We're a small start-up doing seismic surveys in shallow coastal water, and I need you to design our torpedo-shaped autonomous underwater vehicle. It tows a thin hydrophone streamer and records while a boat fires the source. Three survey crews want to try it this season, so first units in their hands matter most; after that, about 10 a year. It works in salt water down to 80 m and cruises at 1 m/s. The streamer drags 20 N at that speed and can snatch at 50 N. I want 6 hours running without the streamer, or 2 hours towing it.

It has to turn and move sideways or up and down while standing still. The hydrophones hear every motor, so it must also hang at depth with everything off, in water from 1,020 to 1,030 kg/m3, and pitch 30 degrees up or down. On the surface it needs GPS and wireless, with the antennas at least 200 mm above the hull. If the computer hangs, water gets in or the battery runs low, it should stop driving and come up by itself.

Keep it under 2.5 m and 40 kg, so that two people can lift it. The recorder board (90 x 96 mm) and acoustic modem board (90 x 70 mm) are already chosen, and so is the streamer's lead: 13 mm thick, 16 conductors. We'll change the payload later and don't want to open the battery or drive sections for that. Include a cradle no wider than 300 mm, with strap points, that won't tip over on a deck heeled 20 degrees before the straps are on.

---

## What 80 m and a streamer ask for

At 80 m the sea presses with 1,025 × 9.81 × 80 = 0.80 MPa, or 8 bar. I prove the tubes at 12. On a 155 mm hull, 8 bar gives an end load of π × 77.5² × 0.80 = 15 kN, which every joint must carry.

For thrust I allow 8 N for the vehicle at 1 m/s and add the streamer's 20 N: 28 N. The tow point must take the 50 N snatch. At ten vehicles a year nothing repays a mould, so pieces are turned, milled, laser-cut or printed, and motors, pumps, valves and connectors are bought.

## Steering at a standstill

Fins of about 100 x 100 mm would give 4 N each at 1 m/s, but nothing at rest, and they can catch the streamer. I use eight small pumps, one for each direction at each end. Each moves 0.7 L/s through a 12 mm nozzle: 6.2 m/s, so 1,025 × 0.0007 × 6.2 = 4.4 N. The lateral pairs lie 1,766 mm apart and turn the hull with 7.8 N m.

That decides the tow point. A streamer led off the tail at 30 degrees would pull sideways with 10 N on a lever of over a metre, more than the jets can hold. So its lead is clamped at station 1,072, close to the middle of the hull, and a ring guards the propeller.

## Hanging silent

Holding depth with jets costs 30 W a pump and makes noise. A change of 5 kg/m3 on some 34 L shifts buoyancy by 0.17 kg, so I need variable ballast. A piston of 84 mm bore and 96 mm stroke holds 0.53 L, or 0.27 kg either way from half full. At 80 m the 27 L inside the tubes' outline also shrink, by about 1.9 × 0.8 × 74.5 / (6 × 7,000) × 27 = 0.07 L, which takes another 0.07 kg.

Driving that piston by a screw against 8 bar takes 0.8 × 5,542 = 4.4 kN. A 25 W gear pump does it with water instead, at 0.4 L/min, and a normally shut valve holds the setting. The filling relief, at 2 bar, limits the chamber to 10 bar; the emptying one, at 10 bar, leaves the pump 2 to spare. The hull's air returns the piston, so the hull must not be left under vacuum.

## The battery as pitch weight

Three nickel-metal hydride packs of 12 V and 15 Ah give 540 Wh and weigh 7.65 kg. Lithium cells could halve that, but the vehicle must weigh what it displaces, and the saving would return as steel. The heavy battery also makes a good moving mass.

It slides 40 mm each way. I estimate the centre of gravity 6.5 mm under the centre of buoyancy. Thirty degrees then needs about 35 × 6.5 × tan 30° = 131 kg mm. A full or empty chamber, 0.6 m ahead of the middle, adds 164. Together that is 39 mm of cell travel.

A Tr10x2 screw at 120 rpm moves the carriage at 4 mm/s. The weight along the hull never exceeds some 81 N; the drive is rated at 150 N. That force needs about 0.15 N m at the screw, against 0.8 N m from the 10 W gearmotor. The thread's 4 degree lead angle locks without a brake. Two 10 mm rods guide the carriage, and stay rods below complete a frame that carries it outside the hull.

## Tubes, sleeves and three sections

Ten 33 mm cells fit a circle of about 135 mm, which fixes the 155 mm hull. Aluminium tubes of equal stiffness would weigh about the same, but deck scratches open their coating. I take painted phenolic laminate tube, sawn and bored, with anodised 6061 sleeves bonded in as seal faces.

The aft tube's wall is 6.5 mm, and 6 mm from the frame ring aft. With 7 GPa and no help from its ends, the thin part would buckle at 7,000 / (4 × 0.91) × (6 / 74.5)³ = 1.0 MPa. The sleeves should raise that to an estimated 13.5 bar. This is the hull's thinnest margin.

Payload boards sit in a mid-section between two couplers, so it comes out with both end chassis left in their tubes. Each spigot has two O-rings of 3.5 mm cord, squeezed 17%, in a 138 mm bore. Shoulders take the end load; radial screws only hold the joint. Uneven screw angles allow one way up only.

## Propeller and motor

A frameless 150 W motor drives the shaft directly in a pod that the sea cools. I estimate that the 82 mm propeller takes 0.3 N m at 2,500 rpm, where the motor gives 0.55, and makes 32 N at 1 m/s and 40 N at rest. Eight vanes pitched 15 degrees should cancel its torque. At depth the sea pushes the 8 mm shaft inward with another 40 N, so the front ball bearing sees 80 N. Two pressure seals with grease between them close the shaft. Propeller and duct are printed in PA12, because their blades and vanes would need long five-axis milling.

## Wires past a moving battery

Each pack has a 5 mm lead. The three roll in level loops of 37.5 mm radius or more on a printed guide, tied at both ends, and lie in open notches so that no plug passes a closed hole. The fixed harness crosses the battery bay in two conduits. Ballast hoses are 6 x 3 polyurethane for 20 bar.

A watchdog cuts thruster and jets when the computer hangs, and a comparator does at 9.5 V. For a wet probe the computer's program must stop them, which isn't shown yet. The ballast rail has its own fuse and cores, and its controller pumps out when the computer falls silent, a probe is wet or the bus drops under 10.5 V.

## Putting it together

Each chassis is built and tested on its bulkhead, then slides into its tube on plastic skids that spare the seal bores. Joints are plugged while they stand a hand's width open, then pushed home and screwed. Nose, mast, tail, duct and propeller follow. A partial vacuum tests for leaks and is let out again before the vent plug goes in, and the blister comes last. Packs charge through a socket under the blister, with the vent plug out, so the blister and its three screws come off for every charge.

## Check against the brief

- Length: met, 2.21 m against 2.5.
- Mass: met. The budget is 31 kg, but trimmed to float at half ballast I estimate nearly 35 kg of the 40; the scales decide.
- 80 m: to be tested, the tubes with their sleeves at 12 bar and the whole vehicle at 8, since its depth sensor and shaft seals are rated at 10.
- Salt water: not shown; the laminate tubes insulate both couplers from the bulkheads' zinc anodes, so they need their own, which the model doesn't have yet.
- 1 m/s towing: to be tested; 32 N against 28 N is thin. The lug lies 64 mm to starboard and below the axis, so the streamer also yaws and pitches the hull with 20 × 0.064 = 1.3 N m. Whether jets and battery hold that, and a finless hull's own swing off course, has to be worked out.
- 50 N snatch: to be tested on the clamped collar.
- 6 hours alone: to be tested; the average must stay at 90 W (540 / 90), with no reserve.
- 2 hours towing: met on estimate; 180 W uses 360 Wh.
- Moving at rest: met. The lateral nozzles lie 22 mm off the axis, so two of them heel the hull about 5 degrees. The bow's vertical nozzles lie farther from the middle than the stern's, so equal thrust also pitches the hull, which the battery must balance.
- Hanging silent: to be tested; density and the hull's shrinkage take 0.24 of the 0.27 kg, which leaves little for errors of trim. The hull also shrinks about six times as much as the water, so it drifts ever faster from its depth; how long it can hang between corrections has to be worked out.
- Pitch of 30 degrees: to be tested; it uses nearly all the travel, so the 6.5 mm must first be worked out from weighed parts.
- Antennas: met, 252 mm above the hull against 200.
- Coming up by itself: missed. It is to be tested for a hung computer and a low battery, since the lightest water at 80 m leaves only some 0.03 kg of lift, and it fails once a leak outweighs what emptying the chamber gains, 0.03 to 0.37 kg at 80 m by the water's density. There is no drop weight or reserve cell, so a dead supply or failed pump leaves it down. No vehicle may go to a survey crew until part of its trim steel hangs outside the hull as a drop weight, pinned until launch, that lets go when its current fails or the ballast controller cuts it. It must outweigh what a full chamber in the lightest water (0.27 + 0.17 + 0.07 = 0.51 kg) and a leak on the way up add together, and be tried in the water. Three things have to be worked out first. Its holding current must come out of the 90 W, which have no reserve. It needs a driver and a way through the hull, since pump and valve take both channels of the ballast controller and the ports of both bulkheads are taken. And it needs a place, since steel hung lower than inside the hull asks for more cell travel at 30 degrees, and only 1 mm of the 40 is left. The model doesn't have this drop weight yet.
- Payload and streamer: met; the end sections stay together, though the air holes in their couplers stand open meanwhile. Both boards fit the mid-section's tray, and the connector has 16 pins.
- Cradle: met, 256 mm wide against 300, with four strap eyes; it tips at atan(128 / 250) = 27 degrees, against 20.
- Ten a year: met by processes without tooling.
- First units this season: not shown; delivery times of the bought parts must be asked, and the drop weight comes first.

design.py (build123d, millimetres) builds the pieces and their assembly, and ends with product, the parts list, where each made piece names the folder of its shop programs. Its other words: bodies: what moves as one, the first standing still; joins: how the copies of a body hold; joints: a tree, each at 0 in the pose drawn; holds_by: the pair that keeps a setting, or hand, or load; stops: copies that meet at the end of a range; couples: gears, screws, belts and cables; cables: drawn only; order: each copy with the way it comes from, and how far; show: about six seconds of the product at work; yearly: how many are made in a year; spec: the ratings, loads, sizes and flows of such a product; drives: what moves each axis; tools: tool points with their payload; balances: it walks, flies, swims or balances; unit: two parts of one bought reducer or screw. Part 1 of 4:

FILE: design.py
"""Finless hybrid underwater vehicle that tows a seismic streamer, on its cradle.

Places on the vehicle are (u, v, s): u to starboard, v up from the hull axis, s the station aft of the nose tip.
Angles round the hull count from the top toward starboard. Round pieces are drawn about their own z axis, y up.
"""
import math

from build123d import *


# ---- Hull
AXIS_HEIGHT = 250
HULL_R = 77.5
BORE_R, TUBE_R = 72, 72.5  # the tubes as wound, and their seats for the sleeves; they work at 8 bar and are proved at 12
AFT_BORE_R, FRAME_SEAT_R = 71, 71.5  # the long aft tube is wound thicker, to buckle at 13.5 bar, and bored for its frame ring
SEAL_R, SPIGOT_PLAY = 69, 0.09  # seal bore and spigot are 138 H8/f7 once anodised
LAND_R = 69.7  # wider where the screws are, so that no O-ring passes a hole's edge
SLIP, BOND = 0.05, 0.1  # a side: a slip fit, an epoxy line
EDGE = 0.5  # lead-in chamfer
PRESS, PLASTIC_PRESS = 0.006, 0.05  # on the diameter: k5 in a bearing, and a polymer bush
BEARING_SLIP, END_FLOAT = 0.02, 0.2  # a standing ring's play in its seat, and along it
RAMP, RAMP_RISE = 2, 0.7  # lead-in for an O-ring
CORD, GROOVE_DEPTH, GROOVE_WIDTH, GROOVE_PITCH = 3.5, 2.8, 4.8, 8  # hull O-rings
FORE_LENGTH, MODULE_LENGTH, AFT_LENGTH = 457, 200, 768
END_LIP, HULL_LIP, MODULE_LIP, BAND = 16, 12, 7, 22
END_SLEEVE, FORE_SLEEVE, MODULE_SLEEVE, AFT_SLEEVE = 40, 96, 53, 76
CHASSIS_RAMP, RAMP_LAND, FRAME_RING = 6, 1, 26  # ramps lead the chassis discs into sleeves and ring; the discs' chamfers ride over their lands
BOW = 268  # the face of the first sleeve
FORE_TUBE = BOW + END_LIP
FORE_JOINT = FORE_TUBE + FORE_LENGTH + HULL_LIP
MODULE_TUBE = FORE_JOINT + BAND + MODULE_LIP
AFT_JOINT = MODULE_TUBE + MODULE_LENGTH + MODULE_LIP + BAND
AFT_TUBE = AFT_JOINT + HULL_LIP
STERN = AFT_TUBE + AFT_LENGTH + END_LIP
JOINT_ANGLES = (30, 135, 225, 330)  # uneven, so that a section fits one way up only
FORE_ROWS = (18, 40)  # joint screws, from the tube's end
MODULE_ROWS, AFT_ROWS = (18,), (8, 20)
HEAD_HOLE = 9.5
END_ROW, END_ANGLES = 8, (30, 90, 135, 225, 270, 330)  # uneven likewise
DOWEL_D, DOWEL, DOWEL_R = 2, 8, 75  # it clocks an end sleeve in its tube
PRY_ANGLES, PRY_D, PRY_R, PRY = (120, 240), 20, 81, 3  # notches for two levers at each joint
SUNK_R = HULL_R - 0.3  # top of a countersunk head
TOP_PORT, STEM_D, STEM_HOLE = 19, 16, 16.5  # the top connector, from the fore tube's end
TOP_SEAT, TOP_FLAT = 68.5, 61  # the faces for its O-ring and its nut

# ---- Screws: clearance hole, coarse pitch, countersunk head
CLEAR = {3: 3.4, 4: 4.5, 5: 5.5, 6: 6.6, 10: 10.5, 16: 16.5}
PITCH = {3: 0.5, 4: 0.7, 5: 0.8, 6: 1, 8: 1.25, 10: 1.5}
SUNK_HEAD = {4: 8.96, 5: 11.2}

# ---- Couplers and bulkheads
FORE_SPIGOT, MODULE_SPIGOT, AFT_SPIGOT, END_SPIGOT = 77, 50, 57, 36
SEAL_ZONE, LAND_END = 18, 22  # from a spigot's end to its inner groove, and to its land
CORE_R, MOUTH_R = 57, 64.2
HOLLOW_R, SCREW_RIB = 66.5, 6  # the bore is undercut beside the web, to so far from the nearest screws
BAND_BORE_R, BAND_WALL = 74, 5
RELIEF_R, RELIEF_WIDTH, RELIEF_STOP = 53, 22, 18  # reliefs end so many degrees short of a screw
WEB = 5
JOINT_TAP, TOP_STUD = 8.5, 16
PLUG_AT, PLUG_THREAD = (20, 34), 20
AIR_HOLE_AT, AIR_HOLE = (-20, 30), 30
FLANGE, SHELL_SPIGOT, SHELL_R, WET_R, END_WEB = 6, 18, 71.5, 62, 14
SHELL_ROW, SHELL_ANGLES = 9, (100, 180, 260)
BOW_FLOOR, STERN_FLOOR = END_SPIGOT - END_WEB, 0  # the wet face, from the flange; the stern's dry cup gives the tail lift
DISH_R, DISH = 44, 6  # the web is thinner round its ports
BOW_PORTS = ((16, -10), (-16, -10), (0, -33))  # M10: jets, depth sensor, sea water
STERN_PORTS = ((18, 3), (-16, 0), (0, 32))  # M10: jets, thruster, antenna
ANODE_AT = (-37, -33)
SOCKET_THREAD, SOCKET_TAP, SOCKET_STUD = 8, 7, 6  # M8x1: the sea filter and the vent plug screw into their ports from outside
INLET_HEAD, FILTER_D, FILTER, FILTER_WALL = 8, 24, 28, 2
VENT_HEAD, VENT_D, VENT_PLUG, VENT_BORE = 12, 14, 14, 5
JET_PLUGS, JET_PLUG_D, JET_PLUG = ((-5, 5), (5, -5), (5, 5), (-5, -5)), 8, 30
THRUSTER_PLUG, ANTENNA_PLUG = 32, 28
ROD_ENTRY, ROD_TAP, END_TAP = 7.5, 8.8, 9.7

# ---- Nose and tail
NOSE_END = BOW - FLANGE
CAP_LENGTH, CAP_R, CAP_DOME_R, CAP_DOME = 18, 38, 27, 6.5
CAP_THREAD, CAP_PITCH, CAP_SPIGOT = 56, 2, 12
OGIVE_END = 176
TAIL = STERN + FLANGE
TAIL_OUTSIDE = ((HULL_R, 123), (69.5, 243), (33, 330))
TAIL_INSIDE = ((SHELL_R, 123), (68.5, 193), (58.5, 257), (47, 293), (30.2, 320))
BOW_JETS, STERN_JETS, JET_STEP = 112, 1878, 32  # the vertical pair, and the lateral pair behind it
JET_PORT, INTAKE = 27, 22
NOSE_INTAKES = ((-22, 104), (-6, 204))  # v, s
TAIL_INTAKES = ((-6, 1950),)

# ---- Jets
JETS = {"up": (-14, 27, 0), "down": (14, -27, 180), "starboard": (26, 36, -90), "port": (-26, -36, 90)}  # u, v, turn
VOLUTE_D, VOLUTE, PUMP_D, PUMP_BACK, PUMP_SCREWS = 42, 24, 34, 80, 11
OUTLET_OFFSET, OUTLET_REACH, OUTLET_D = 14, 24, 22
NOZZLE_BORE, NOZZLE_D, NOZZLE_LENGTH, NOZZLE_THREAD, NOZZLE_ENTRY = 12, 26, 15, 18, 8
NOZZLE_SLOT, RELIEF = 2, 2  # a thread's relief
CARRIER_D, CARRIER, PILOT, PUMP_SPACER_D = 128, 10, 2, 38
POSTS = ((-50, 0), (-41, 29), (50, 0), (41, -29))
LEAD_HOLE, CARRIER_WAY, JET_LEADS_AT = 9, 17, STERN_PORTS[0]  # the leads' plugs pass these holes
CARRIER_FACE = JET_STEP + PUMP_BACK - PILOT  # behind the vertical jets

# ---- Thruster
POD_FLANGE_D, POD_FLANGE, POD_SPIGOT = 112, 5, 12
POD_BORE, POD_D, POD_COLLAR_D, POD_COLLAR, POD_LENGTH = 50, 60, 72, 12, 87
POD_NOSE_D, POD_NOSE, POD_PLAY = 26, 18, 0.065
POD_SCREWS_R, POD_TAP, DUCT_SCREWS_R, DUCT_TAP = 31, 8.2, 20, 7
POD_CORD, POD_GROOVE_DEPTH, POD_GROOVE_WIDTH, POD_GROOVE_AT = 2, 1.5, 2.7, 4
POD_WINDOW, POD_WINDOWS = 16, ((0, 46), (0, -46), (33, 32), (-33, -32))
POD_PORT = STERN_PORTS[1]
TAIL_FLOAT_D, TAIL_FLOAT, TAIL_FLOAT_GAP, TAIL_FLOAT_WAY = 120, 26, 5, 24  # it lifts 0.2 kg, and stands clear of the pod's screws
STATOR_AT, STATOR, STATOR_BORE, ROTOR = 20, 40, 30, 30
REAR_BEARING_AT = 73
BEARINGS = {"688": (8, 16, 5, 10.6), "608": (8, 22, 7, 12.5), "626": (6, 19, 6, 10.2)}  # bore, outside, width, inner ring
SHAFT_D, SHAFT_BODY, SHAFT_COLLAR = 8, 10, 13
SHAFT_SEAT, SHAFT_LAND = SHAFT_D + PRESS, SHAFT_D - BEARING_SLIP  # ground: k5 under the bearings, f7 under seal and propeller
SHAFT_SEAL_D, SHAFT_SEAL, SHAFT_SEALS = 16, 7, 2  # in a row, with grease between them
PROP_AT, PROP_HUB_D, PROP_HUB, PROP_D, PROP_PITCH, BLADES = 2174, 22, 24, 82, 80, 3
PIN_D, PIN_LENGTH, PROP_THREAD = 3, 18, 11

# ---- Duct and propeller ring
RING_AT, RING_LENGTH, RING_R, RING_WALL = 2168, 36, 78, 4
DUCT_R, DUCT_BORE_R, DUCT_LENGTH, DUCT_HUB = 48, 42.5, 30, 18
VANES, VANE, VANE_PITCH = 8, 2.5, 15  # they turn 16 kg/s by 0.6 m/s against the propeller, which cancels its 0.3 N m
ARM_AT, ARM_SCREW, ARM_WIDTH, ARM_INNER_R = 2052, 2064, 10, 66
RING_SCREW, RING_GAP, STRUT_TAP = RING_AT + 18, 0.2, 12
RING_SEAT = RING_R - RING_WALL - RING_GAP

# ---- Mast
MAST_AT = TAIL + SHELL_ROW
MAST_D, MAST_BORE, MAST_HEAD_D = 23, 19, 25
MAST_SEAT, MAST_NECK_D, MAST_NECK = 70.8, 16, 13
MAST_RECESS, MAST_NOTCH = MAST_NECK_D + 0.5, MAST_NECK_D + 1
MAST_THREAD, MAST_ENTRY, MAST_WAY, MAST_SPIGOT, MAST_ROOF = 12, 9, 6, 20, 6
MAST_DIMPLE = 1.5
MAST_TUBE, MAST_CUFF, MAST_BAND, MAST_HEAD = 226, 20, 8, 60

# ---- Saddle, transducer, blister and tow collar
SADDLE_AT, SADDLE_WIDTH, SADDLE_TOP, SADDLE_FOOT = NOSE_END, 28, 111, 33
SADDLE_ANGLE, SADDLE_FLANK = 57, 81.5
BALL_R, BALL_BASE = 24.5, 17
BALL_SEAT, BALL_WELL, BALL_TAP = 91, 11, 14  # its screw comes from under the saddle, so that its cable can be aimed
BLISTER_AT, BLISTER_LENGTH, BLISTER_WIDTH, BLISTER_TOP, BLISTER_SKIRT = 883, 266, 114, 135, 84
BLISTER_WALL = 3
BLISTER_SCREWS = ((26, -92), (-26, -92), (0, 8))  # u, and s from its middle
BLEED_AT, BLEED = (31, 25), 3
FLOATS = ((104, 250, 100), (92, 221, 115), (65, 156, 126))  # width, length and top of each layer
FLOAT_WELL, FLOAT_SLOT, FLOAT_SEAT = 20, 28, HULL_R + 0.5  # room for the fittings and the hull
DECK_LENGTH, DECK_WIDTH, DECK_TOP, DECK_TAP = 16, 66, 90, 9.1
DECK_ROWS = sorted({s for _, s in BLISTER_SCREWS})
BLISTER_SEAT, BLISTER_POST_D, BLISTER_VENT = DECK_TOP + 4, 14, 4
VENT_PORT, CHARGE_PORT, STREAMER_PORT, STREAMER_THREAD = 843, 869, 920, 16  # under the blister
DECK_PORTS = ((VENT_PORT, 10, 20), (CHARGE_PORT, 10, 20), (STREAMER_PORT, STREAMER_THREAD, 26))  # s, thread, spot face
PORT_SEAT = 76.3  # the spot faces on the tube for the fittings' O-rings
BACKING_AT, BACKING_LENGTH, BACKING_WIDTH, BACKING_FACE = 832, 103, 28, 67
COLLAR_AT, COLLAR_WIDTH, COLLAR_R = 1072, 22, 89
LUG_ANGLE, LUG_WIDTH, LUG_R, LUG_EYE_R, LUG_SCREW_R, SLIT = 135, 34, 112, 90, 103, 2
LEAD_D, HEAD_D = 13, 78  # the tow lead and the streamer's head
LUG_EYE = LEAD_D - 0.5  # it squeezes the lead

# ---- Cradle
CRADLE_AT, CRADLE_SPAN, CRADLE_PLATE, CRADLE_WIDTH = 786, 445, 10, 256
CRADLE_WINDOW, CRADLE_WINDOW_TOP, CRADLE_ARCH_R = 126, 120, 84
CRADLE_BAR_D, CRADLE_BAR_X, CRADLE_BAR_Z, CRADLE_SPARE = 28, 110, (24, 232), (67, 152)
CRADLE_TAP = 18
EYE_SHEET, EYE_DROP, EYE_WIDTH = 2, 48, 36

# ---- Chassis
DISC_R, DISC, SLIDE_DISC, DISC_EDGE = 68.8, 8, 10, 1.5
TIE_RODS = ((51, 27), (-51, 27), (22, -47), (-22, -47))
SPACER_D, SPACER_BORE = 10, 6
SKID_PIN_D, SKID_PIN, SKID_HOLE, SKID_PLAY = 3, 5, 3.2, 0.2  # plastic skids stand flush with the discs, and carry the chassis over the seal bores
TRAY, TRAY_TOP, TRAY_WIDTH = 2, -1, 100
TONGUE_U, TONGUE_WIDTH, TONGUE, TRAY_PLAY = 25, 16, 6, 0.4
TONGUE_SLOT, TONGUE_SLOT_WIDTH = TONGUE_WIDTH + 0.4, TRAY + 0.5
SIDE_NOTCH_U, SIDE_NOTCH_V, SIDE_NOTCH = 48, -5, 38
BOARD, BOARD_HOLE, BOARD_LIFT, STANDOFF_D = 1.6, 3.2, 6, 4.2
PROBE_SIZE, PROBE_CORNER, PROBE_SCREWS, PROBE_DROP = (26, 24), 7, 9, 8
PROBE_V, MODULE_PROBE_V = -56, -51  # a tenth of a litre reaches the pads

# ---- Ballast system
CHAMBER_V, CHAMBER_BORE, CHAMBER_D = 11, 84, 96
CHAMBER_FLANGE, CHAMBER_SPIGOT, CHAMBER_PILOT, CHAMBER_GROOVE = 4, 23, 34, 15.7  # the fill sensor passes the pilot's hole
CHAMBER_THREAD, CHAMBER_PITCH, CHAMBER_CORE = 88, 2, 85.8  # the caps' thread bears the 5.5 kN of 10 bar
CHAMBER_RELIEF, CHAMBER_ENTRY, CHAMBER_MOUTH = 3, 11, 13.5
ELBOW_STUD, ELBOW_TURN = 20, 24
TUBE_NUT_D, TUBE_NUT = 8, 8  # the union nut that clamps a hose
PISTON, STROKE = 26, 96  # 0.53 litre
PISTON_GROOVES, PISTON_GROOVE_DEPTH = (3, 18.2), 2.95  # 13% squeeze, so that it slides
PISTON_RECESS_D, PISTON_RECESS, WIRE_TAP = 64, 12, 7
CHAMBER_LENGTH = 2 * CHAMBER_SPIGOT + PISTON + STROKE
CHAMBER_SPAN = CHAMBER_LENGTH + 2 * CHAMBER_FLANGE
BOW_GAP, FORE_BAY = 42, 125
WET_DISC = BOW + END_SPIGOT + BOW_GAP
DRY_DISC = WET_DISC + DISC + CHAMBER_SPAN
PUMP_DISC = DRY_DISC + DISC + FORE_BAY
PISTON_AT = WET_DISC + DISC + (CHAMBER_SPAN - PISTON) / 2
TRIM_R, TRIM_TOP, TRIM_WEB, TRIM_PLATE, TRIM_COUNT = 66.5, -40, 3, 12, 12  # they float it level at half ballast
TRIM_HOLE, SET_COLLAR_D, SET_COLLAR = 10.5, 20, 10  # the weights hang on the spacers, and DIN 705 collars hold the stack, however long it is
FORE_SKID_D, FORE_SKID_ANGLE = 8, 35  # from the keel
MODULE_WEIGHTS, MODULE_WEIGHT_TOP, MODULE_SPACER = 4, -46, 62  # these come off for a heavier payload; their rods take three more
GEAR_PUMP_AT, GEAR_MOTOR_D, GEAR_PUMP_SCREWS = (0, -23), 32, 21
VALVE_AT, VALVE_SCREWS = (-44, -32), 7

# ---- Battery slide
TRAVEL, BUFFER = 40, 10
CELL_D, BLOCK, BLOCKS = 33, 93, 3  # ten F cells a block
CELLS = ((0, -50), (31.5, -40), (-31.5, -40), (49.5, -12.5), (-49.5, -12.5), (16.5, -10.5), (-16.5, -10.5), (0, 18.5), (35, 17.5), (-35, 17.5))
PACK_RODS = ((0, -27), (57, 12), (-57, 12))
CARRIAGE_R, CARRIAGE_PLATE = 67, 6
CARRIAGE_LENGTH = BLOCKS * BLOCK + 2 * CARRIAGE_PLATE
FRONT_DISC = AFT_JOINT + AFT_SPIGOT + 4 + SLIDE_DISC  # its inner face
CARRIAGE_AT = FRONT_DISC + BUFFER + TRAVEL
MID_DISC = CARRIAGE_AT + CARRIAGE_LENGTH + TRAVEL + BUFFER
SCREW_V, SCREW_D, SCREW_LEAD, SCREW_TAIL = 48, 10, 2, 23  # Tr10x2
GUIDE_U, GUIDE_D, GUIDE_ENTRY, GUIDE_TAP = 30, 10, 7, 12
STAY_ANGLE, STAY_D, STAY_NOTCH, STAY_TAP = 19, 8, 13, 9  # with the guides they make a frame that carries the battery outside the hull
STAY_SKID_D, STAY_SKID_BORE = 10, 8.2
BATTERY_SKID_D, BATTERY_SKID_ANGLE = 11, 57  # it lies between two cells, which back it
BUSH_D, BUSH_LENGTH, BUSH_FLANGE_D, BUSH_FLANGE = 12, 6, 18, 1
NUT_D, NUT_FLANGE, NUT_SCREWS = 14, 4, 10.5
CONDUIT_AT, CONDUIT_D, CONDUIT_BORE = (17.5, 37), 12, 10
CONDUIT_SEAT, CONDUIT_ENTRY, CONDUIT_WAY = 12.2, 6, 15  # the carriage passes them 1.5 clear
SAWN_PLAY = 0.3  # at each end of a tube that is only sawn
CARRIAGE_WINDOWS = (((0, -47), 22), ((31, -13), 42), ((-31, -13), 42))
LIMIT_AT, BUFFER_AT, WIRE_AT = (-14, -33), (27, 18), (0, 12)  # the buffers stand under the guides
LIMIT_GAP = 1.5  # behind the buffers' tips; set by the thread
SLIDE_DISC_WINDOWS = (((-42, -24), 20), ((12, -22), 22))
COUPLING_D, COUPLING_BORE, COUPLING, COUPLING_SCREWS = 18, 6.02, 24, (6, 18)
MOTOR_GAP, MOTOR_PLATE, MOTOR_PILOT, MOTOR_SCREWS = 30, 3, 14, 13
AFT_BAY = 262
TRAY_DISC = MID_DISC + SLIDE_DISC + AFT_BAY
STERN_GAP = STERN - STERN_FLOOR - END_WEB - TRAY_DISC - DISC
REED_AT, REED_SCREWS, REED = (0, 59), 9, 6

# ---- The packs' leads, their anchor on the carriage and their guide in the aft bay
PACK_LEAD_D, PACK_LEAD_U, PACK_LEAD_V, PACK_LEAD_PITCH = 5, 40, 38.5, 5.2  # three in a level row
LOOP_R, LOOP_AT = 7.5 * PACK_LEAD_D, TRAY_DISC - 75  # the innermost rolling loop, and its centre at mid-travel
TROUGH_WALL, TROUGH_PLAY, TROUGH_SLIT, TROUGH_R, TROUGH_FLARE = 2.2, 0.3, 4.6, 68.3, 1  # the leads are pressed in through the slit
PRINT_PLAY = 0.2
ANCHOR, ANCHOR_FLANGE, ANCHOR_SCREWS = 8, 2.5, ((31, 29.5), (40, 29.5))
PAN_AT, PAN_MARGIN, PAN_TONGUE, PAN_FENCE, PAN_EYE = LOOP_AT - TRAVEL / 2 - 16, 4.5, 14, 5, 8
TIE_WIDTH, TIE_STRAP, TIE_HEAD, TIE_BEAD = 2.5, 1, 4.5, 1

# ---- Boards: width, length, and the pattern of their screws
BOARDS = {"power": (100, 150, 92, 142), "jet": (90, 66, 82, 58), "motor": (30, 42, 23, 35), "thruster": (36, 50, 29, 43),
          "computer": (85, 56, 58, 49), "modem": (90, 70, 82, 62), "acquisition": (90, 96, 82, 88), "inertial": (44, 44, 37, 37)}
POWER_SOCKETS = {"pack 1": (-0.04, -1), "pack 2": (0.29, -1), "pack 3": (0.62, -1), "thruster": (1, 0.34), "jets": (1, 0.02), "computer": (-1, -0.12),
                 "trunk": (-0.53, -1), "slide": (1, -0.3), "switch": (-0.2, 1)}  # x and y from -1 to 1 across the board
PEG_D, PEG_SPAN, PEG_INSET = 3, 25.2, 7.15  # the pegs of the trunk's socket, a 14-way Mini-Fit Jr.
JET_SOCKETS = {"trunk": (-0.44, 1), "link": (1, 0), "pumps": (-0.4, -1), "bus": (0.6, -1)}
PROBE_SOCKET = 3
FORE_BOARDS = (("jet", 0, 86, 1), ("motor", -33, 25, 1))  # kind, u, s along the tray, above (1) or below (-1)
AFT_BOARDS = (("motor", -33, 25, 1), ("power", 0, 172, 1), ("computer", 0, 55, -1), ("jet", 0, 137, -1), ("thruster", -24, 222, -1))
MODULE_BOARDS = (("modem", 0, 66, 1), ("acquisition", 0, 156, 1), ("inertial", 0, 84, -1))
MODULE_TRAY_AT = FORE_JOINT + (BAND + WEB) / 2
MODULE_TRAY_LENGTH, MODULE_TRAY_FLANGE, TRAY_BEND_R, TRAY_SCREWS = 208, 26, 2, (30, -18)

POST_LENGTH = BOW + BOW_FLOOR - BOW_JETS - CARRIER_FACE - CARRIER
STERN_POST_LENGTH = STERN_JETS + CARRIER_FACE - (STERN - STERN_FLOOR)
POD_AT = STERN_JETS + CARRIER_FACE + CARRIER + POST_LENGTH + POD_FLANGE  # the joint of cap and housing
STRUT_AT = RING_SCREW - POD_AT - POD_LENGTH
SHAFT_AT = POD_AT + POD_SPIGOT - BEARINGS["688"][2]
FRAME_RING_AT = MID_DISC + (SLIDE_DISC - FRAME_RING) / 2
FORE_SEATS = (END_SLEEVE - END_LIP + 2 * BOND, FORE_SLEEVE - HULL_LIP + 2 * BOND)  # depths from the tube's two ends
MODULE_SEATS = (MODULE_SLEEVE - MODULE_LIP + 2 * BOND,) * 2
AFT_SEATS = (AFT_SLEEVE - HULL_LIP + 2 * BOND, END_SLEEVE - END_LIP + 2 * BOND)
FRAME_SEAT = STERN - END_LIP - FRAME_RING_AT  # the frame ring stops on this seat's shoulder
FORE_SKID_AT, STAY_AT, BATTERY_SKID_AT = [((DISC_R - d / 2) * math.sin(math.radians(angle)), (d / 2 - DISC_R) * math.cos(math.radians(angle)))
                                          for d, angle in ((FORE_SKID_D, FORE_SKID_ANGLE), (STAY_SKID_D, STAY_ANGLE), (BATTERY_SKID_D, BATTERY_SKID_ANGLE))]
LEAD_ROW = [PACK_LEAD_U + k * PACK_LEAD_PITCH for k in range(BLOCKS)]
LOOP_U = PACK_LEAD_U - LOOP_R
FIXED_ROW = [2 * LOOP_U - u for u in LEAD_ROW]  # the loops' standing legs
BASE = (Align.CENTER, Align.CENTER, Align.MIN)
HANG = (Align.CENTER, Align.CENTER, Align.MAX)


# ======== Shared features

def half_section(*points):
    """A closed outline of (radius, z) corners, to be revolved about z."""
    with BuildSketch(Plane.XZ) as sketch:
        with BuildLine():
            Polyline(*points, close=True)
        make_face()
    return sketch.sketch


def rim(part, radius, *heights):
    """The circular edges of that radius at those heights."""
    return [e for e in part.edges().filter_by(GeomType.CIRCLE)
            if abs(e.radius - radius) < 1e-4 and any(abs(e.arc_center.Z - z) < 1e-4 for z in heights)]


def outward(z, angle, radius, offset=0):
    """A place on the mantle whose z axis points outward."""
    return Pos(0, 0, z) * Rot(0, 0, -angle) * Pos(offset, radius, 0) * Rot(-90, 0, 0)


def on_face(z, points, down=False):
    """Places on the face at height z, whose z axis points out of it."""
    return [Pos(x, y, z) * Rot(180 * down, 0, 0) for x, y in points]


def mirrored(points):
    return [(-x, y) for x, y in points]


def pair(x, y):
    return [(x, y), (-x, y)]


def circle_of(radius, count, start=0):
    return [(radius * math.cos(a), radius * math.sin(a)) for a in (math.radians(start + 360 * k / count) for k in range(count))]


def drill(places, d, depth):
    with Locations(*places):
        Cylinder(d / 2, depth, align=HANG, mode=Mode.SUBTRACT)


def pilot_depth(d, depth):
    return round(depth + 1.6 * PITCH[d], 1)


def tap(places, d, depth):
    """Blind tapped holes, with the tap drill's run-out."""
    drill(places, d, depth)
    drill(places, d - PITCH[d], pilot_depth(d, depth))


def countersink(places, d, depth):
    """Holes for ISO 10642 screws whose heads end at those places."""
    head = SUNK_HEAD[d] / 2
    drill(places, CLEAR[d], depth)
    with Locations(*[place * Pos(0, 0, 1) for place in places]):
        Cone(d / 2, head + 1, head + 1 - d / 2, align=HANG, mode=Mode.SUBTRACT)


def groove(radius, z, depth=GROOVE_DEPTH, width=GROOVE_WIDTH):
    revolve(half_section((radius - depth, z), (radius + 1, z), (radius + 1, z + width), (radius - depth, z + width)), Axis.Z, mode=Mode.SUBTRACT)


def seal_grooves(length):
    """Where the two grooves of a spigot begin, from its shoulder."""
    return [length - SEAL_ZONE + k * GROOVE_PITCH for k in range(2)]


# ======== Hull

def top_slot(z, way):
    """It runs from the top connector at z out to the edge, so that the fore hull comes off by its screws alone"""
    with BuildSketch(outward(z, 0, HULL_R)) as slot:
        SlotCenterPoint((0, -way * TOP_PORT), (0, 0), STEM_HOLE)
    return slot.sketch


def dowel_hole(z, down):
    return on_face(z, [(0, -DOWEL_R)], down)


def hull_tube(length, seats, front_rows, rear_rows, bore=BORE_R):
    front, rear = seats[0], length - seats[1]
    with BuildPart() as tube:
        revolve(half_section((TUBE_R + EDGE, 0), (HULL_R, 0), (HULL_R, length), (TUBE_R + EDGE, length), (TUBE_R, length - EDGE), (TUBE_R, rear), (bore, rear),
                             (bore, front), (TUBE_R, front), (TUBE_R, EDGE)), Axis.Z)
        rows = [*front_rows, *(length - row for row in rear_rows)]
        drill([outward(z, a, HULL_R) for z in rows for a in JOINT_ANGLES], HEAD_HOLE, 8)
    return tube.part


def make_fore_tube():
    with BuildPart() as tube:
        add(hull_tube(FORE_LENGTH, FORE_SEATS, (), FORE_ROWS))
        extrude(top_slot(FORE_LENGTH - TOP_PORT, 1), amount=-8, mode=Mode.SUBTRACT)
        drill(dowel_hole(0, down=True), DOWEL_D + 2 * SLIP, DOWEL / 2 + 1)
    return tube.part


def make_module_tube():
    with BuildPart() as tube:
        add(hull_tube(MODULE_LENGTH, MODULE_SEATS, MODULE_ROWS, MODULE_ROWS))
        for s, d, seat in DECK_PORTS:
            drill([outward(s - MODULE_TUBE, 0, HULL_R)], seat, HULL_R - PORT_SEAT)
            drill([outward(s - MODULE_TUBE, 0, HULL_R)], CLEAR[d], 8)
    return tube.part


def make_aft_tube():
    with BuildPart() as tube:
        add(hull_tube(AFT_LENGTH, AFT_SEATS, AFT_ROWS, (), AFT_BORE_R))
        drill(on_face(AFT_LENGTH, [(0, 0)]), 2 * FRAME_SEAT_R, FRAME_SEAT)
        chamfer(rim(tube, FRAME_SEAT_R, AFT_LENGTH - AFT_SEATS[1]), EDGE)
        drill(dowel_hole(AFT_LENGTH, down=False), DOWEL_D + 2 * SLIP, DOWEL / 2 + 1)
    return tube.part


def make_frame_ring():
    """It carries the slide's rear disc"""
    r = FRAME_SEAT_R - BOND
    with BuildPart() as ring:
        revolve(half_section((r - RAMP_LAND, 0), (r, 0), (r, FRAME_RING), (r - RAMP_LAND, FRAME_RING), (SEAL_R, FRAME_RING - CHASSIS_RAMP),
                             (SEAL_R, CHASSIS_RAMP)), Axis.Z)
    return ring.part


def seal_bore_start(spigot):
    return spigot - LAND_END + EDGE + RAMP


def sleeve_section(lip, length, spigot):
    """A sleeve is bonded into a tube's end; its lip is the black ring, its bore the seal face."""
    tail, seal = TUBE_R - BOND, seal_bore_start(spigot)
    return half_section((LAND_R + EDGE, 0), (HULL_R, 0), (HULL_R, lip), (tail, lip), (tail, length), (tail - RAMP_LAND, length),
                        (SEAL_R, length - CHASSIS_RAMP), (SEAL_R, seal), (LAND_R, seal - RAMP), (LAND_R, EDGE))


def end_sleeve(saddle):
    with BuildPart() as sleeve:
        revolve(sleeve_section(END_LIP, END_SLEEVE, END_SPIGOT), Axis.Z)
        countersink([outward(END_ROW, a, SUNK_R) for a in END_ANGLES], 5, 10)
        drill(dowel_hole(END_LIP, down=False), DOWEL_D, DOWEL / 2)
        if saddle:
            drill([outward(END_ROW, a, HULL_R) for a in (SADDLE_ANGLE, -SADDLE_ANGLE)], 4, 10)
    return sleeve.part


def make_bow_sleeve():
    return end_sleeve(saddle=True)


def make_stern_sleeve():
    return end_sleeve(saddle=False)


def joint_sleeve(lip, length, spigot, rows, top_port=False):
    with BuildPart() as sleeve:
        revolve(sleeve_section(lip, length, spigot), Axis.Z)
        drill([outward(lip + row, a, TUBE_R) for row in rows for a in JOINT_ANGLES], CLEAR[5], 5)
        if top_port:
            extrude(top_slot(lip + TOP_PORT, -1), amount=-10, mode=Mode.SUBTRACT)
    return sleeve.part


def make_fore_sleeve():
    return joint_sleeve(HULL_LIP, FORE_SLEEVE, FORE_SPIGOT, FORE_ROWS, top_port=True)


def make_module_sleeve():
    return joint_sleeve(MODULE_LIP, MODULE_SLEEVE, MODULE_SPIGOT, MODULE_ROWS)


def make_aft_sleeve():
    return joint_sleeve(HULL_LIP, AFT_SLEEVE, AFT_SPIGOT, AFT_ROWS)


PROBE_HOLES, MODULE_PROBE_HOLES = [pair(PROBE_SCREWS, v + PROBE_DROP) for v in (PROBE_V, MODULE_PROBE_V)]


def coupler_reliefs(nut_flat=False):
    """Pockets between the screw bosses. The top one may have a flat for the top connector's nut."""
    spans = list(zip(JOINT_ANGLES, (*JOINT_ANGLES[1:], JOINT_ANGLES[0] + 360)))
    with BuildSketch() as reliefs:
        for a, b in spans[:-1] if nut_flat else spans:
            with BuildLine(mode=Mode.PRIVATE) as path:
                CenterArc((0, 0), RELIEF_R, 90 - b + RELIEF_STOP, b - a - 2 * RELIEF_STOP)
            SlotArc(path.edge(), RELIEF_WIDTH)
        if nut_flat:
            with Locations((0, TOP_FLAT - RELIEF_WIDTH / 2)):
                SlotCenterToCenter(RELIEF_WIDTH, RELIEF_WIDTH)
    return reliefs.sketch


def coupler_screws(hull_rows):
    rows = [-HULL_LIP - row for row in hull_rows] + [BAND + MODULE_LIP + row for row in MODULE_ROWS]
    return [outward(z, a, LAND_R - SPIGOT_PLAY) for z in rows for a in JOINT_ANGLES]


def coupler_ribs(hull_rows, top_port):
    """Where the undercuts end, on the hull's side and on the module's."""
    return -HULL_LIP - (TOP_PORT - RELIEF_WIDTH / 2 if top_port else hull_rows[0] - SCREW_RIB), BAND + MODULE_LIP + MODULE_ROWS[0] - SCREW_RIB


PRY_POINTS = [(PRY_R * math.sin(math.radians(a)), PRY_R * math.cos(math.radians(a))) for a in PRY_ANGLES]


def coupler(spigot, rows, top_port):
    """The yellow band with a spigot each way; the long one, at -z, enters the fore or aft hull."""
    r, land, z0, z1 = SEAL_R - SPIGOT_PLAY, LAND_R - SPIGOT_PLAY, -spigot, BAND + MODULE_SPIGOT
    (rib0, rib1), under, web = coupler_ribs(rows, top_port), (BAND - WEB) / 2, (BAND + WEB) / 2
    with BuildPart() as body:
        revolve(half_section((MOUTH_R, z0), (r - EDGE, z0), (r, z0 + EDGE), (r, z0 + LAND_END), (land, z0 + LAND_END), (land, 0), (HULL_R, 0),
                             (HULL_R, BAND), (land, BAND), (land, z1 - LAND_END), (r, z1 - LAND_END), (r, z1 - EDGE), (r - EDGE, z1),
                             (MOUTH_R, z1), (MOUTH_R, z1 - SEAL_ZONE), (CORE_R, z1 - SEAL_ZONE), (CORE_R, rib1), (HOLLOW_R, rib1),
                             (HOLLOW_R, BAND - BAND_WALL), (BAND_BORE_R, BAND - BAND_WALL), (BAND_BORE_R, web), (0, web), (0, under), (BAND_BORE_R, under),
                             (BAND_BORE_R, BAND_WALL), (HOLLOW_R, BAND_WALL), (HOLLOW_R, rib0), (CORE_R, rib0), (CORE_R, z0 + SEAL_ZONE),
                             (MOUTH_R, z0 + SEAL_ZONE)), Axis.Z)
        for z in [-g - GROOVE_WIDTH for g in seal_grooves(spigot)] + [BAND + g for g in seal_grooves(MODULE_SPIGOT)]:
            groove(r, z)
        extrude(Pos(0, 0, under) * coupler_reliefs(top_port), amount=100, dir=(0, 0, -1), mode=Mode.SUBTRACT)
        extrude(Pos(0, 0, web) * coupler_reliefs(), amount=100, dir=(0, 0, 1), mode=Mode.SUBTRACT)
        drill(on_face(0, PRY_POINTS, down=True) + on_face(BAND, PRY_POINTS), PRY_D, PRY)
        tap(coupler_screws(rows), 5, JOINT_TAP)
        if top_port:
            drill(on_face(web, [PLUG_AT]), PLUG_THREAD, WEB)
            drill(on_face(web, [AIR_HOLE_AT]), AIR_HOLE, WEB)
            drill(on_face(web, pair(*TRAY_SCREWS)), 4, WEB)
            drill(on_face(web, MODULE_PROBE_HOLES), 3, WEB)
            drill([outward(-HULL_LIP - TOP_PORT, 0, LAND_R)], STEM_HOLE, LAND_R - TOP_SEAT)
            drill([outward(-HULL_LIP - TOP_PORT, 0, TOP_SEAT)], CLEAR[10], TOP_SEAT - TOP_FLAT)
        else:
            drill(on_face(web, mirrored([PLUG_AT])), PLUG_THREAD, WEB)
            drill(on_face(web, mirrored([AIR_HOLE_AT])), AIR_HOLE, WEB)
            drill(on_face(web, TIE_RODS[2:]), CLEAR[5], WEB)
    return body.part


def make_fore_coupler():
    return coupler(FORE_SPIGOT, FORE_ROWS, top_port=True)


def make_aft_coupler():
    return coupler(AFT_SPIGOT, AFT_ROWS, top_port=False)


def wet_taps(stern):
    """The blind M5 holes of a bulkhead's wet face, for the jets' rods and the anode."""
    points = [*POSTS, ANODE_AT]
    return mirrored(points) if stern else points


def bulkhead(stern):
    """The dry side is +z. The wet side is a cup that takes the connectors and carries the nose or tail."""
    r, shell, z0 = SEAL_R - SPIGOT_PLAY, SHELL_R - 2 * SLIP, -FLANGE - SHELL_SPIGOT
    land, step, floor = LAND_R - SPIGOT_PLAY, END_SPIGOT - LAND_END, STERN_FLOOR if stern else BOW_FLOOR
    dry = floor + END_WEB
    with BuildPart() as body:
        revolve(half_section((0, END_SPIGOT), (r - 1, END_SPIGOT), (r, END_SPIGOT - 1), (r, step), (land, step), (land, 0), (HULL_R, 0), (HULL_R, -FLANGE),
                             (shell, -FLANGE), (shell, z0 + EDGE), (shell - EDGE, z0), (WET_R, z0), (WET_R, floor), (0, floor)), Axis.Z)
        if stern:
            drill([Pos(0, 0, END_SPIGOT)], 2 * MOUTH_R, END_SPIGOT - dry)
        drill([Pos(0, 0, dry)], 2 * DISH_R, DISH)
        for z in seal_grooves(END_SPIGOT):
            groove(r, z)
        drill(on_face(0, PRY_POINTS), PRY_D, PRY)
        drill([outward(-FLANGE - SHELL_ROW, a, shell) for a in SHELL_ANGLES], 5, 11)
        drill(on_face(dry, mirrored(STERN_PORTS) if stern else BOW_PORTS), 10, END_WEB)
        tap(on_face(dry, TIE_RODS), 5, ROD_TAP)
        tap(on_face(floor, wet_taps(stern), down=True), 5, ROD_TAP)
        if stern:
            tap([outward(END_ROW, a, land) for a in END_ANGLES], 5, END_TAP)
            drill([outward(-FLANGE - SHELL_ROW, 0, HULL_R)], MAST_RECESS, HULL_R - MAST_SEAT)
            drill([outward(-FLANGE - SHELL_ROW, 0, MAST_SEAT)], MAST_THREAD, 11)
        else:
            drill([outward(END_ROW, a, land) for a in END_ANGLES], 5, END_TAP)
    return body.part


def make_bow_bulkhead():
    return bulkhead(stern=False)


def make_stern_bulkhead():
    return bulkhead(stern=True)


# ======== Nose and tail

def shell_openings(jets, intakes):
    """(angle, offset, s, diameter) of the jet ports and the intakes."""
    side = JETS["starboard"][1] - OUTLET_OFFSET
    ports = [(0, 0, jets), (180, 0, jets), (90, -side, jets + JET_STEP), (270, -side, jets + JET_STEP)]
    return [(*port, JET_PORT) for port in ports] + [(a, way * v, s, INTAKE) for v, s in intakes for a, way in ((90, -1), (270, 1))]


def make_nose_shell():
    wall, thread_end = HULL_R - SHELL_R, CAP_LENGTH + CAP_SPIGOT
    with BuildPart() as shell:
        with BuildSketch(Plane.XZ):
            with BuildLine():
                TangentArc((HULL_R, OGIVE_END), (CAP_R, CAP_LENGTH), tangent=(0, -1))
                Polyline((CAP_R, CAP_LENGTH), (CAP_THREAD / 2, CAP_LENGTH), (CAP_THREAD / 2, thread_end), (CAP_R - 1, thread_end))
                TangentArc((SHELL_R, OGIVE_END), (CAP_R - 1, thread_end), tangent=(0, -1))
                Polyline((SHELL_R, OGIVE_END), (SHELL_R, NOSE_END - EDGE), (SHELL_R + EDGE, NOSE_END), (HULL_R, NOSE_END), (HULL_R, OGIVE_END))
            make_face()
        revolve(axis=Axis.Z)
        for angle, offset, s, d in shell_openings(BOW_JETS, NOSE_INTAKES):
            drill([outward(s, angle, HULL_R, offset)], d, 40)
        countersink([outward(NOSE_END - SHELL_ROW, a, SUNK_R) for a in SHELL_ANGLES], 5, wall + 1)
    return shell.part


def make_nose_cap():
    r, end = CAP_THREAD / 2, CAP_LENGTH + CAP_SPIGOT
    with BuildPart() as cap:
        with BuildSketch(Plane.XZ):
            with BuildLine():
                dome = TangentArc((0, 0), (CAP_DOME_R, CAP_DOME), tangent=(1, 0))
                TangentArc(dome @ 1, (CAP_R, CAP_LENGTH), tangent=dome % 1)
                Polyline((CAP_R, CAP_LENGTH), (r - 1.5, CAP_LENGTH), (r - 1.5, CAP_LENGTH + 4), (r, CAP_LENGTH + 4), (r, end - 1.5), (r - 1.5, end), (0, end), (0, 0))
            make_face()
        revolve(axis=Axis.Z)
    return cap.part


def tail_curve():
    """The two arcs of the tail's outside, in (radius, z)."""
    start, knee, end = TAIL_OUTSIDE
    first = Edge.make_tangent_arc(start, (0, 1), knee)
    return first, Edge.make_tangent_arc(knee, first % 1, end)


def make_tail_cone():
    tip_r, length = TAIL_OUTSIDE[-1]
    with BuildPart() as cone:
        with BuildSketch(Plane.XZ):
            with BuildLine():
                add(tail_curve())
                Polyline(TAIL_OUTSIDE[0], (HULL_R, 0), (SHELL_R + EDGE, 0), (SHELL_R, EDGE), *TAIL_INSIDE, (TAIL_INSIDE[-1][0], length), (tip_r, length))
            make_face()
        revolve(axis=Axis.Z)
        for angle, offset, s, d in shell_openings(STERN_JETS, TAIL_INTAKES):
            drill([outward(s - TAIL, angle, HULL_R, offset)], d, 30)
        countersink([outward(SHELL_ROW, a, SUNK_R) for a in SHELL_ANGLES], 5, 7)
        drill([outward(ARM_SCREW - TAIL, a, HULL_R) for a in (90, 270)], 4, 22)
        with BuildSketch(outward(0, 0, HULL_R)):  # notch round the mast's neck
            SlotCenterToCenter(2 * SHELL_ROW, MAST_NOTCH, rotation=90)
        extrude(amount=-10, mode=Mode.SUBTRACT)
    return cone.part


def make_nozzle():
    r, bore = NOZZLE_THREAD / 2, NOZZLE_BORE / 2
    with BuildPart() as nozzle:
        revolve(half_section((bore, -NOZZLE_ENTRY), (r - 0.8, -NOZZLE_ENTRY), (r, 0.8 - NOZZLE_ENTRY), (r, -RELIEF), (r - 0.8, -RELIEF), (r - 0.8, 0),
                             (NOZZLE_D / 2 - EDGE, 0), (NOZZLE_D / 2, EDGE), (NOZZLE_D / 2, NOZZLE_LENGTH), (bore, NOZZLE_LENGTH)), Axis.Z)
        with Locations((0, 0, NOZZLE_LENGTH)):  # driver slot
            Box(NOZZLE_SLOT, 2 * NOZZLE_D, NOZZLE_SLOT, align=HANG, mode=Mode.SUBTRACT)
    return nozzle.part


# ======== Duct, propeller ring and mast

def make_duct():
    """Drawn from the pod's rear face: a hub that passes over the drive pin, pitched vanes, the duct, and two struts to the ring."""
    front = RING_AT - POD_AT - POD_LENGTH
    back, hub_r = front + DUCT_LENGTH, POD_NOSE_D / 2 + 0.2
    with BuildPart() as vane:
        with BuildSketch(Plane(Pos(0, 0, front) * Rot(90 - VANE_PITCH, 0, 0))):
            Polygon((24, -15), (DUCT_R - 3, 0.8), (DUCT_R - 3, 9), (28, 8), (hub_r + 1.5, 0), align=None)
        extrude(amount=VANE / 2, both=True)
    with BuildPart() as duct:
        with BuildSketch(Plane.XZ):
            with BuildLine():
                Polyline((DUCT_R, front + 1), (DUCT_R - 1, front), (DUCT_R - 3, front))
                TangentArc((DUCT_BORE_R, front + 8), (DUCT_R - 3, front), tangent=(0, -1))
                Polyline((DUCT_BORE_R, front + 8), (DUCT_BORE_R, back), (DUCT_BORE_R + 2, back), (DUCT_R, front + 12), (DUCT_R, front + 1))
            make_face()
        revolve(axis=Axis.Z)
        revolve(half_section((hub_r + EDGE, 0), (POD_D / 2, 0), (POD_D / 2, 2), (hub_r + 2, DUCT_HUB + 4), (PIN_LENGTH / 2 + 1, DUCT_HUB + 4),
                             (PIN_LENGTH / 2 + 1, POD_NOSE + 1), (hub_r, POD_NOSE + 1), (hub_r, EDGE)), Axis.Z)
        with PolarLocations(0, VANES, 180 / VANES):
            add(vane.part)
        struts = [outward(STRUT_AT, a, RING_SEAT) for a in (0, 180)]
        with Locations(*struts):
            Cylinder(5, RING_R - RING_WALL - DUCT_R + 3, align=HANG)
        drill(struts, 4 - PITCH[4], pilot_depth(4, STRUT_TAP))  # printed at the core size, then tapped M4
        bolts = circle_of(DUCT_SCREWS_R, 4, 45)
        drill(on_face(DUCT_HUB + 4, bolts), 6.5, DUCT_HUB)
        drill(on_face(4, bolts), CLEAR[3], 4)
    return duct.part


def make_propeller_ring():
    with BuildPart() as ring:
        with BuildSketch():
            Circle(RING_R)
            Circle(RING_R - RING_WALL, mode=Mode.SUBTRACT)
        extrude(amount=RING_LENGTH)
        chamfer(ring.edges().filter_by(GeomType.CIRCLE), EDGE)
        drill([outward(RING_SCREW - RING_AT, a, RING_R) for a in (0, 90, 180, 270)], CLEAR[4], 6)
    return ring.part

def make_ring_arm():
    """x is the radius and y the distance from the tail cone's front; the foot follows the cone."""
    start, front, end, seat = ARM_AT - TAIL, RING_AT - TAIL, RING_SCREW + 10 - TAIL, RING_SEAT
    with BuildPart() as arm:
        with BuildSketch() as outline:
            Polygon((ARM_INNER_R, start), (RING_R - 4, start), (RING_R, start + 6), (RING_R, front - 3), (seat, front - 3), (seat, end), (ARM_INNER_R, end), align=None)
            fillet(outline.vertices().sort_by_distance((seat, front - 3))[0], 2.5)
            with BuildSketch(mode=Mode.SUBTRACT):
                with BuildLine():
                    add(tail_curve())
                    Polyline(TAIL_OUTSIDE[0], (0, TAIL_OUTSIDE[0][1]), (0, TAIL_OUTSIDE[-1][1]), TAIL_OUTSIDE[-1])
                make_face()
        extrude(amount=ARM_WIDTH / 2, both=True)
        drill([Pos(RING_R, ARM_SCREW - TAIL) * Rot(0, 90, 0)], CLEAR[4], 14)
        drill([Pos(seat, RING_SCREW - TAIL) * Rot(0, 90, 0)], 4, 10)
    return arm.part


def make_mast_foot():
    """The antenna's lead is potted in its bore, so the mast stays dry"""
    r, neck, spigot, top = MAST_THREAD / 2, MAST_NECK_D / 2, MAST_BORE / 2 - SLIP, MAST_NECK + MAST_SPIGOT
    with BuildPart() as foot:
        revolve(half_section((MAST_WAY / 2, -MAST_ENTRY), (r - 0.8, -MAST_ENTRY), (r, 0.8 - MAST_ENTRY), (r, -RELIEF), (r - 0.8, -RELIEF), (r - 0.8, 0),
                             (neck, 0), (neck, MAST_NECK - 2), (MAST_D / 2, MAST_NECK - 2), (MAST_D / 2, MAST_NECK),
                             (spigot, MAST_NECK), (spigot, top - EDGE), (spigot - EDGE, top), (MAST_WAY / 2, top)), Axis.Z)
    return foot.part


def make_mast_tube():
    bore = MAST_BORE / 2
    with BuildPart() as tube:
        Cylinder(MAST_D / 2, MAST_TUBE, align=BASE)
        Hole(bore)
        chamfer(rim(tube, bore, 0, MAST_TUBE), EDGE)
    return tube.part


def make_mast_cuff():
    """It keeps the tube from splitting at the foot's spigot."""
    r, bore = MAST_HEAD_D / 2, MAST_D / 2 + SLIP
    with BuildPart() as cuff:
        revolve(half_section((bore, 0), (r, 0), (r, MAST_CUFF - EDGE), (r - EDGE, MAST_CUFF), (bore, MAST_CUFF)), Axis.Z)
    return cuff.part


def make_mast_joiner():
    with BuildPart() as joiner:
        Cylinder(MAST_D / 2, MAST_BAND, align=BASE)
        with Locations((0, 0, MAST_BAND / 2)):
            Cylinder(MAST_BORE / 2 - SLIP, MAST_BAND + 24)
        chamfer(rim(joiner, MAST_BORE / 2 - SLIP, -12, MAST_BAND + 12), EDGE)
        Hole(MAST_WAY / 2)
    return joiner.part


def make_mast_head():
    r, bore = MAST_HEAD_D / 2, MAST_BORE / 2
    with BuildPart() as head:
        revolve(half_section((bore + EDGE, 0), (r, 0), (r, MAST_HEAD - EDGE), (r - EDGE, MAST_HEAD), (bore, MAST_HEAD), (bore, MAST_HEAD - MAST_DIMPLE),
                             (0, MAST_HEAD - MAST_DIMPLE), (0, MAST_HEAD - MAST_ROOF), (bore, MAST_HEAD - MAST_ROOF), (bore, EDGE)), Axis.Z)
    return head.part


# ======== Saddle, blister and tow collar

def make_saddle():
    a = math.radians(SADDLE_ANGLE)
    top, foot = [(SADDLE_FLANK - v * math.cos(a)) / math.sin(a) for v in (SADDLE_TOP, SADDLE_FOOT)]
    with BuildPart() as saddle:
        with BuildSketch():
            Polygon((foot, SADDLE_FOOT), (top, SADDLE_TOP), (-top, SADDLE_TOP), (-foot, SADDLE_FOOT), align=None)
            Circle(HULL_R, mode=Mode.SUBTRACT)
        extrude(amount=SADDLE_WIDTH)
        drill([outward(SADDLE_WIDTH / 2, 0, SADDLE_TOP)], CLEAR[6], SADDLE_TOP - BALL_SEAT)
        drill([outward(SADDLE_WIDTH / 2, 0, BALL_SEAT)], BALL_WELL, BALL_SEAT - BORE_R)
        countersink([outward(SADDLE_WIDTH / 2, side * SADDLE_ANGLE, SADDLE_FLANK) for side in (1, -1)], 4, 6)
    return saddle.part


def blister_body(inset):
    """An oval dome on an upright skirt; y is up, z along the hull."""
    half, top = BLISTER_WIDTH / 2 - inset, BLISTER_TOP - inset
    with BuildPart() as dome:
        with BuildSketch():
            with BuildLine():
                crown = Bezier((half, BLISTER_SKIRT), (half, top - 14), (half - 16, top), (0, top))
                Polyline(crown @ 1, (0, 30 - inset), (half, 30 - inset), crown @ 0)
            make_face()
        revolve(axis=Axis.Y)
        scale(by=(1, 1, (BLISTER_LENGTH / 2 - inset) / half), about=(0, 0, 0))
    return dome.part


def make_blister():
    room = blister_body(BLISTER_WALL)
    with BuildPart() as posts:
        with Locations(*[outward(s, 0, DECK_TOP, u) for u, s in BLISTER_SCREWS]):
            Cylinder(BLISTER_POST_D / 2, BLISTER_TOP, align=BASE)
    with BuildPart() as blister:
        add(blister_body(0))
        add(room - posts.part, mode=Mode.SUBTRACT)
        Cylinder(HULL_R + 0.3, 2 * BLISTER_LENGTH, mode=Mode.SUBTRACT)
        drill([outward(s, 0, BLISTER_TOP + 1, u) for u, s in BLISTER_SCREWS], 8, BLISTER_TOP + 1 - BLISTER_SEAT)
        drill([outward(s, 0, BLISTER_SEAT, u) for u, s in BLISTER_SCREWS], CLEAR[4], BLISTER_SEAT - DECK_TOP)
        drill([outward(s, 0, BLISTER_TOP, u) for u, s in pair(*BLEED_AT)], BLEED, 15)
        with Locations((0, BLISTER_TOP - BLISTER_WALL - BLISTER_VENT / 2 - 1, BLISTER_SCREWS[2][1])):  # the dome's air leaves by the crown screw's well
            Cylinder(BLISTER_VENT / 2, 16, mode=Mode.SUBTRACT)
        for way, width, height in ((-1, 10, 12), (1, LEAD_D + 11, 21)):  # flood notch ahead, the tow lead's notch astern
            with BuildSketch(Plane.XY.offset(way * (BLISTER_LENGTH / 2 - 25))):
                with Locations((0, HULL_R)):
                    SlotOverall(2 * height, width, rotation=90)
            extrude(amount=way * 30, mode=Mode.SUBTRACT)
    return blister.part


def float_outline(width, length):
    with BuildSketch() as outline:
        Ellipse(width / 2, length / 2)
        SlotCenterPoint((0, length / 2), (0, STREAMER_PORT - BLISTER_AT), FLOAT_SLOT, mode=Mode.SUBTRACT)
    return outline.sketch


def float_wells():
    return [(0, s - BLISTER_AT) for s in (VENT_PORT, CHARGE_PORT)]


def make_skirt_float():
    """It is hollowed to the hull, and clears the two decks. z = 0 is the hull's axis."""
    width, length, top = FLOATS[0]
    with BuildPart() as layer:
        with BuildSketch():
            add(float_outline(width, length))
            with Locations((0, DECK_ROWS[0] + DECK_LENGTH / 2 + 1)):
                Rectangle(width, length, align=(Align.CENTER, Align.MAX), mode=Mode.SUBTRACT)
            with Locations((0, DECK_ROWS[1])):
                SlotCenterToCenter(DECK_WIDTH, DECK_LENGTH + 2, mode=Mode.SUBTRACT)
            with Locations(*float_wells()):
                Circle(FLOAT_WELL / 2, mode=Mode.SUBTRACT)
        extrude(amount=top)
        Cylinder(FLOAT_SEAT, length + 2, rotation=(90, 0, 0), mode=Mode.SUBTRACT)
    return layer.part


def float_layer(k, wells=()):
    (width, length, top), post = FLOATS[k], BLISTER_POST_D + 4 * BOND
    with BuildPart() as layer:
        with BuildSketch():
            add(float_outline(width, length))
            with Locations(*BLISTER_SCREWS):
                Circle(post / 2, mode=Mode.SUBTRACT)
            with Locations(*[(2 * u, s) for u, s in BLISTER_SCREWS if u]):
                Rectangle(2 * BLISTER_SCREWS[0][0], post, mode=Mode.SUBTRACT)
            for well in wells:
                with Locations(well):
                    Circle(FLOAT_WELL / 2, mode=Mode.SUBTRACT)
        extrude(amount=top - FLOATS[k - 1][2])
    return layer.part


def make_lower_float():
    return float_layer(1, float_wells())


def make_upper_float():
    return float_layer(2)


def deck_holes():
    return [outward(DECK_LENGTH / 2, 0, DECK_TOP, u) for u, _ in BLISTER_SCREWS]


def make_deck():
    """Two of these, bonded on the module, take the blister's screws and seal nothing"""
    with BuildPart() as deck:
        with BuildSketch():
            with Locations((0, DECK_TOP)):
                Rectangle(DECK_WIDTH, 30, align=(Align.CENTER, Align.MAX))
            Circle(HULL_R + BOND, mode=Mode.SUBTRACT)
        extrude(amount=DECK_LENGTH)
        tap(deck_holes(), 4, DECK_TAP)
    return deck.part


def make_backing_bar():
    """It lies in the tube's crown and gives the nuts of the three fittings a flat face"""
    with BuildPart() as bar:
        with BuildSketch():
            with Locations((0, BACKING_FACE)):
                Rectangle(BACKING_WIDTH, 10, align=(Align.CENTER, Align.MIN))
            Circle(BORE_R, mode=Mode.INTERSECT)
        extrude(amount=BACKING_LENGTH)
        for s, d, _ in DECK_PORTS:
            drill([outward(s - BACKING_AT, 0, BORE_R)], CLEAR[d], BORE_R - BACKING_FACE)
    return bar.part


def collar_outline():
    with BuildSketch() as outline:
        Circle(COLLAR_R)
        Rectangle(LUG_WIDTH, LUG_R, align=(Align.CENTER, Align.MIN))
        fillet([v for v in outline.vertices() if v.Y > HULL_R], 6)
        Circle(HULL_R - PLASTIC_PRESS / 2, mode=Mode.SUBTRACT)
    return outline.sketch


COLLAR_SCREW = Pos(LUG_WIDTH / 2, LUG_SCREW_R, COLLAR_WIDTH / 2) * Rot(0, 90, 0)


def make_tow_collar():
    """One screw across the slit clamps the collar on the hull and the tow lead in the lug."""
    with BuildPart() as collar:
        extrude(collar_outline(), amount=COLLAR_WIDTH)
        drill(on_face(COLLAR_WIDTH, [(0, LUG_EYE_R)]), LUG_EYE, COLLAR_WIDTH)
        Box(SLIT, 2 * LUG_R, 2 * COLLAR_WIDTH, align=(Align.CENTER, Align.MIN, Align.CENTER), mode=Mode.SUBTRACT)
        drill([COLLAR_SCREW], 5, LUG_WIDTH)
        drill([COLLAR_SCREW], CLEAR[5], LUG_WIDTH / 2)
    return collar.part


# ======== Cradle

def cradle_bolts():
    return [point for z in CRADLE_BAR_Z for point in pair(CRADLE_BAR_X, z)]


def make_cradle_plate():
    with BuildPart() as plate:
        with BuildSketch():
            Rectangle(CRADLE_WIDTH, AXIS_HEIGHT, align=(Align.CENTER, Align.MIN))
            with Locations((0, AXIS_HEIGHT)):
                Circle(HULL_R, mode=Mode.SUBTRACT)
            RectangleRounded(CRADLE_WINDOW, 2 * CRADLE_WINDOW_TOP, 5, mode=Mode.SUBTRACT)
            Circle(CRADLE_ARCH_R, mode=Mode.SUBTRACT)
        extrude(amount=CRADLE_PLATE)
        drill(on_face(CRADLE_PLATE, cradle_bolts() + pair(*CRADLE_SPARE)), CLEAR[6], CRADLE_PLATE)
    return plate.part


def make_cradle_bar():
    with BuildPart() as bar:
        Cylinder(CRADLE_BAR_D / 2, CRADLE_SPAN, align=BASE)
        chamfer(bar.edges().filter_by(GeomType.CIRCLE), EDGE)
        tap(on_face(CRADLE_SPAN, [(0, 0)]) + on_face(0, [(0, 0)], down=True), 6, CRADLE_TAP)
    return bar.part


def make_strap_eye():
    with BuildPart() as eye:
        with BuildSketch() as outline:
            with Locations((0, -15)):
                SlotCenterToCenter(30, 16, rotation=90)
            Polygon((5, -20), (-5, -20), (3 - EYE_WIDTH / 2, 6 - EYE_DROP), (EYE_WIDTH / 2 - 3, 6 - EYE_DROP), align=None)
            with BuildLine(mode=Mode.PRIVATE) as sweep_line:
                CenterArc((0, 0), EYE_DROP, -101, 22)
            SlotArc(sweep_line.edge(), 17)
            fillet([v for v in outline.vertices() if -30 < v.Y < -20], 20)
            SlotArc(sweep_line.edge(), 9, mode=Mode.SUBTRACT)
            Circle(CLEAR[6] / 2, mode=Mode.SUBTRACT)
        extrude(amount=EYE_SHEET)
    return eye.part


def make_transducer():
    with BuildPart() as ball:
        Cylinder(BALL_R, BALL_BASE + BALL_R, align=BASE)
        fillet(rim(ball, BALL_R, BALL_BASE + BALL_R), BALL_R - 0.5)
        fillet(rim(ball, BALL_R, 0), 4)
        with Locations(Pos(0, 0, 9) * Rot(90, 0, 0)):
            Cylinder(4.5, BALL_R + 6, align=BASE)
        drill(on_face(0, [(0, 0)], down=True), 6, BALL_TAP)
    return ball.part


def make_top_connector():
    """Drawn from its seat on the coupler's spigot; it is aimed, and then held by a nut inside."""
    rise = HULL_R - TOP_SEAT
    with BuildPart() as connector:
        revolve(half_section((0, -TOP_STUD), (5, -TOP_STUD), (5, 0), (STEM_D / 2, 0), (STEM_D / 2, rise + 0.3), (11, rise + 0.3), (11, rise + 8), (17, rise + 8),
                             (17, rise + 13), (0, rise + 13)), Axis.Z)
        fillet(rim(connector, 17, rise + 8, rise + 13), 1.8)
        with BuildSketch(Plane.XY.offset(rise + 13)):
            RegularPolygon(5, 6, major_radius=False)
        extrude(amount=-4, mode=Mode.SUBTRACT)
    return connector.part


# ======== Jets and thruster

def pump_screw_points(u, v, turn):
    return [(u + x, v + y) for x, y in circle_of(PUMP_SCREWS, 2, turn)]
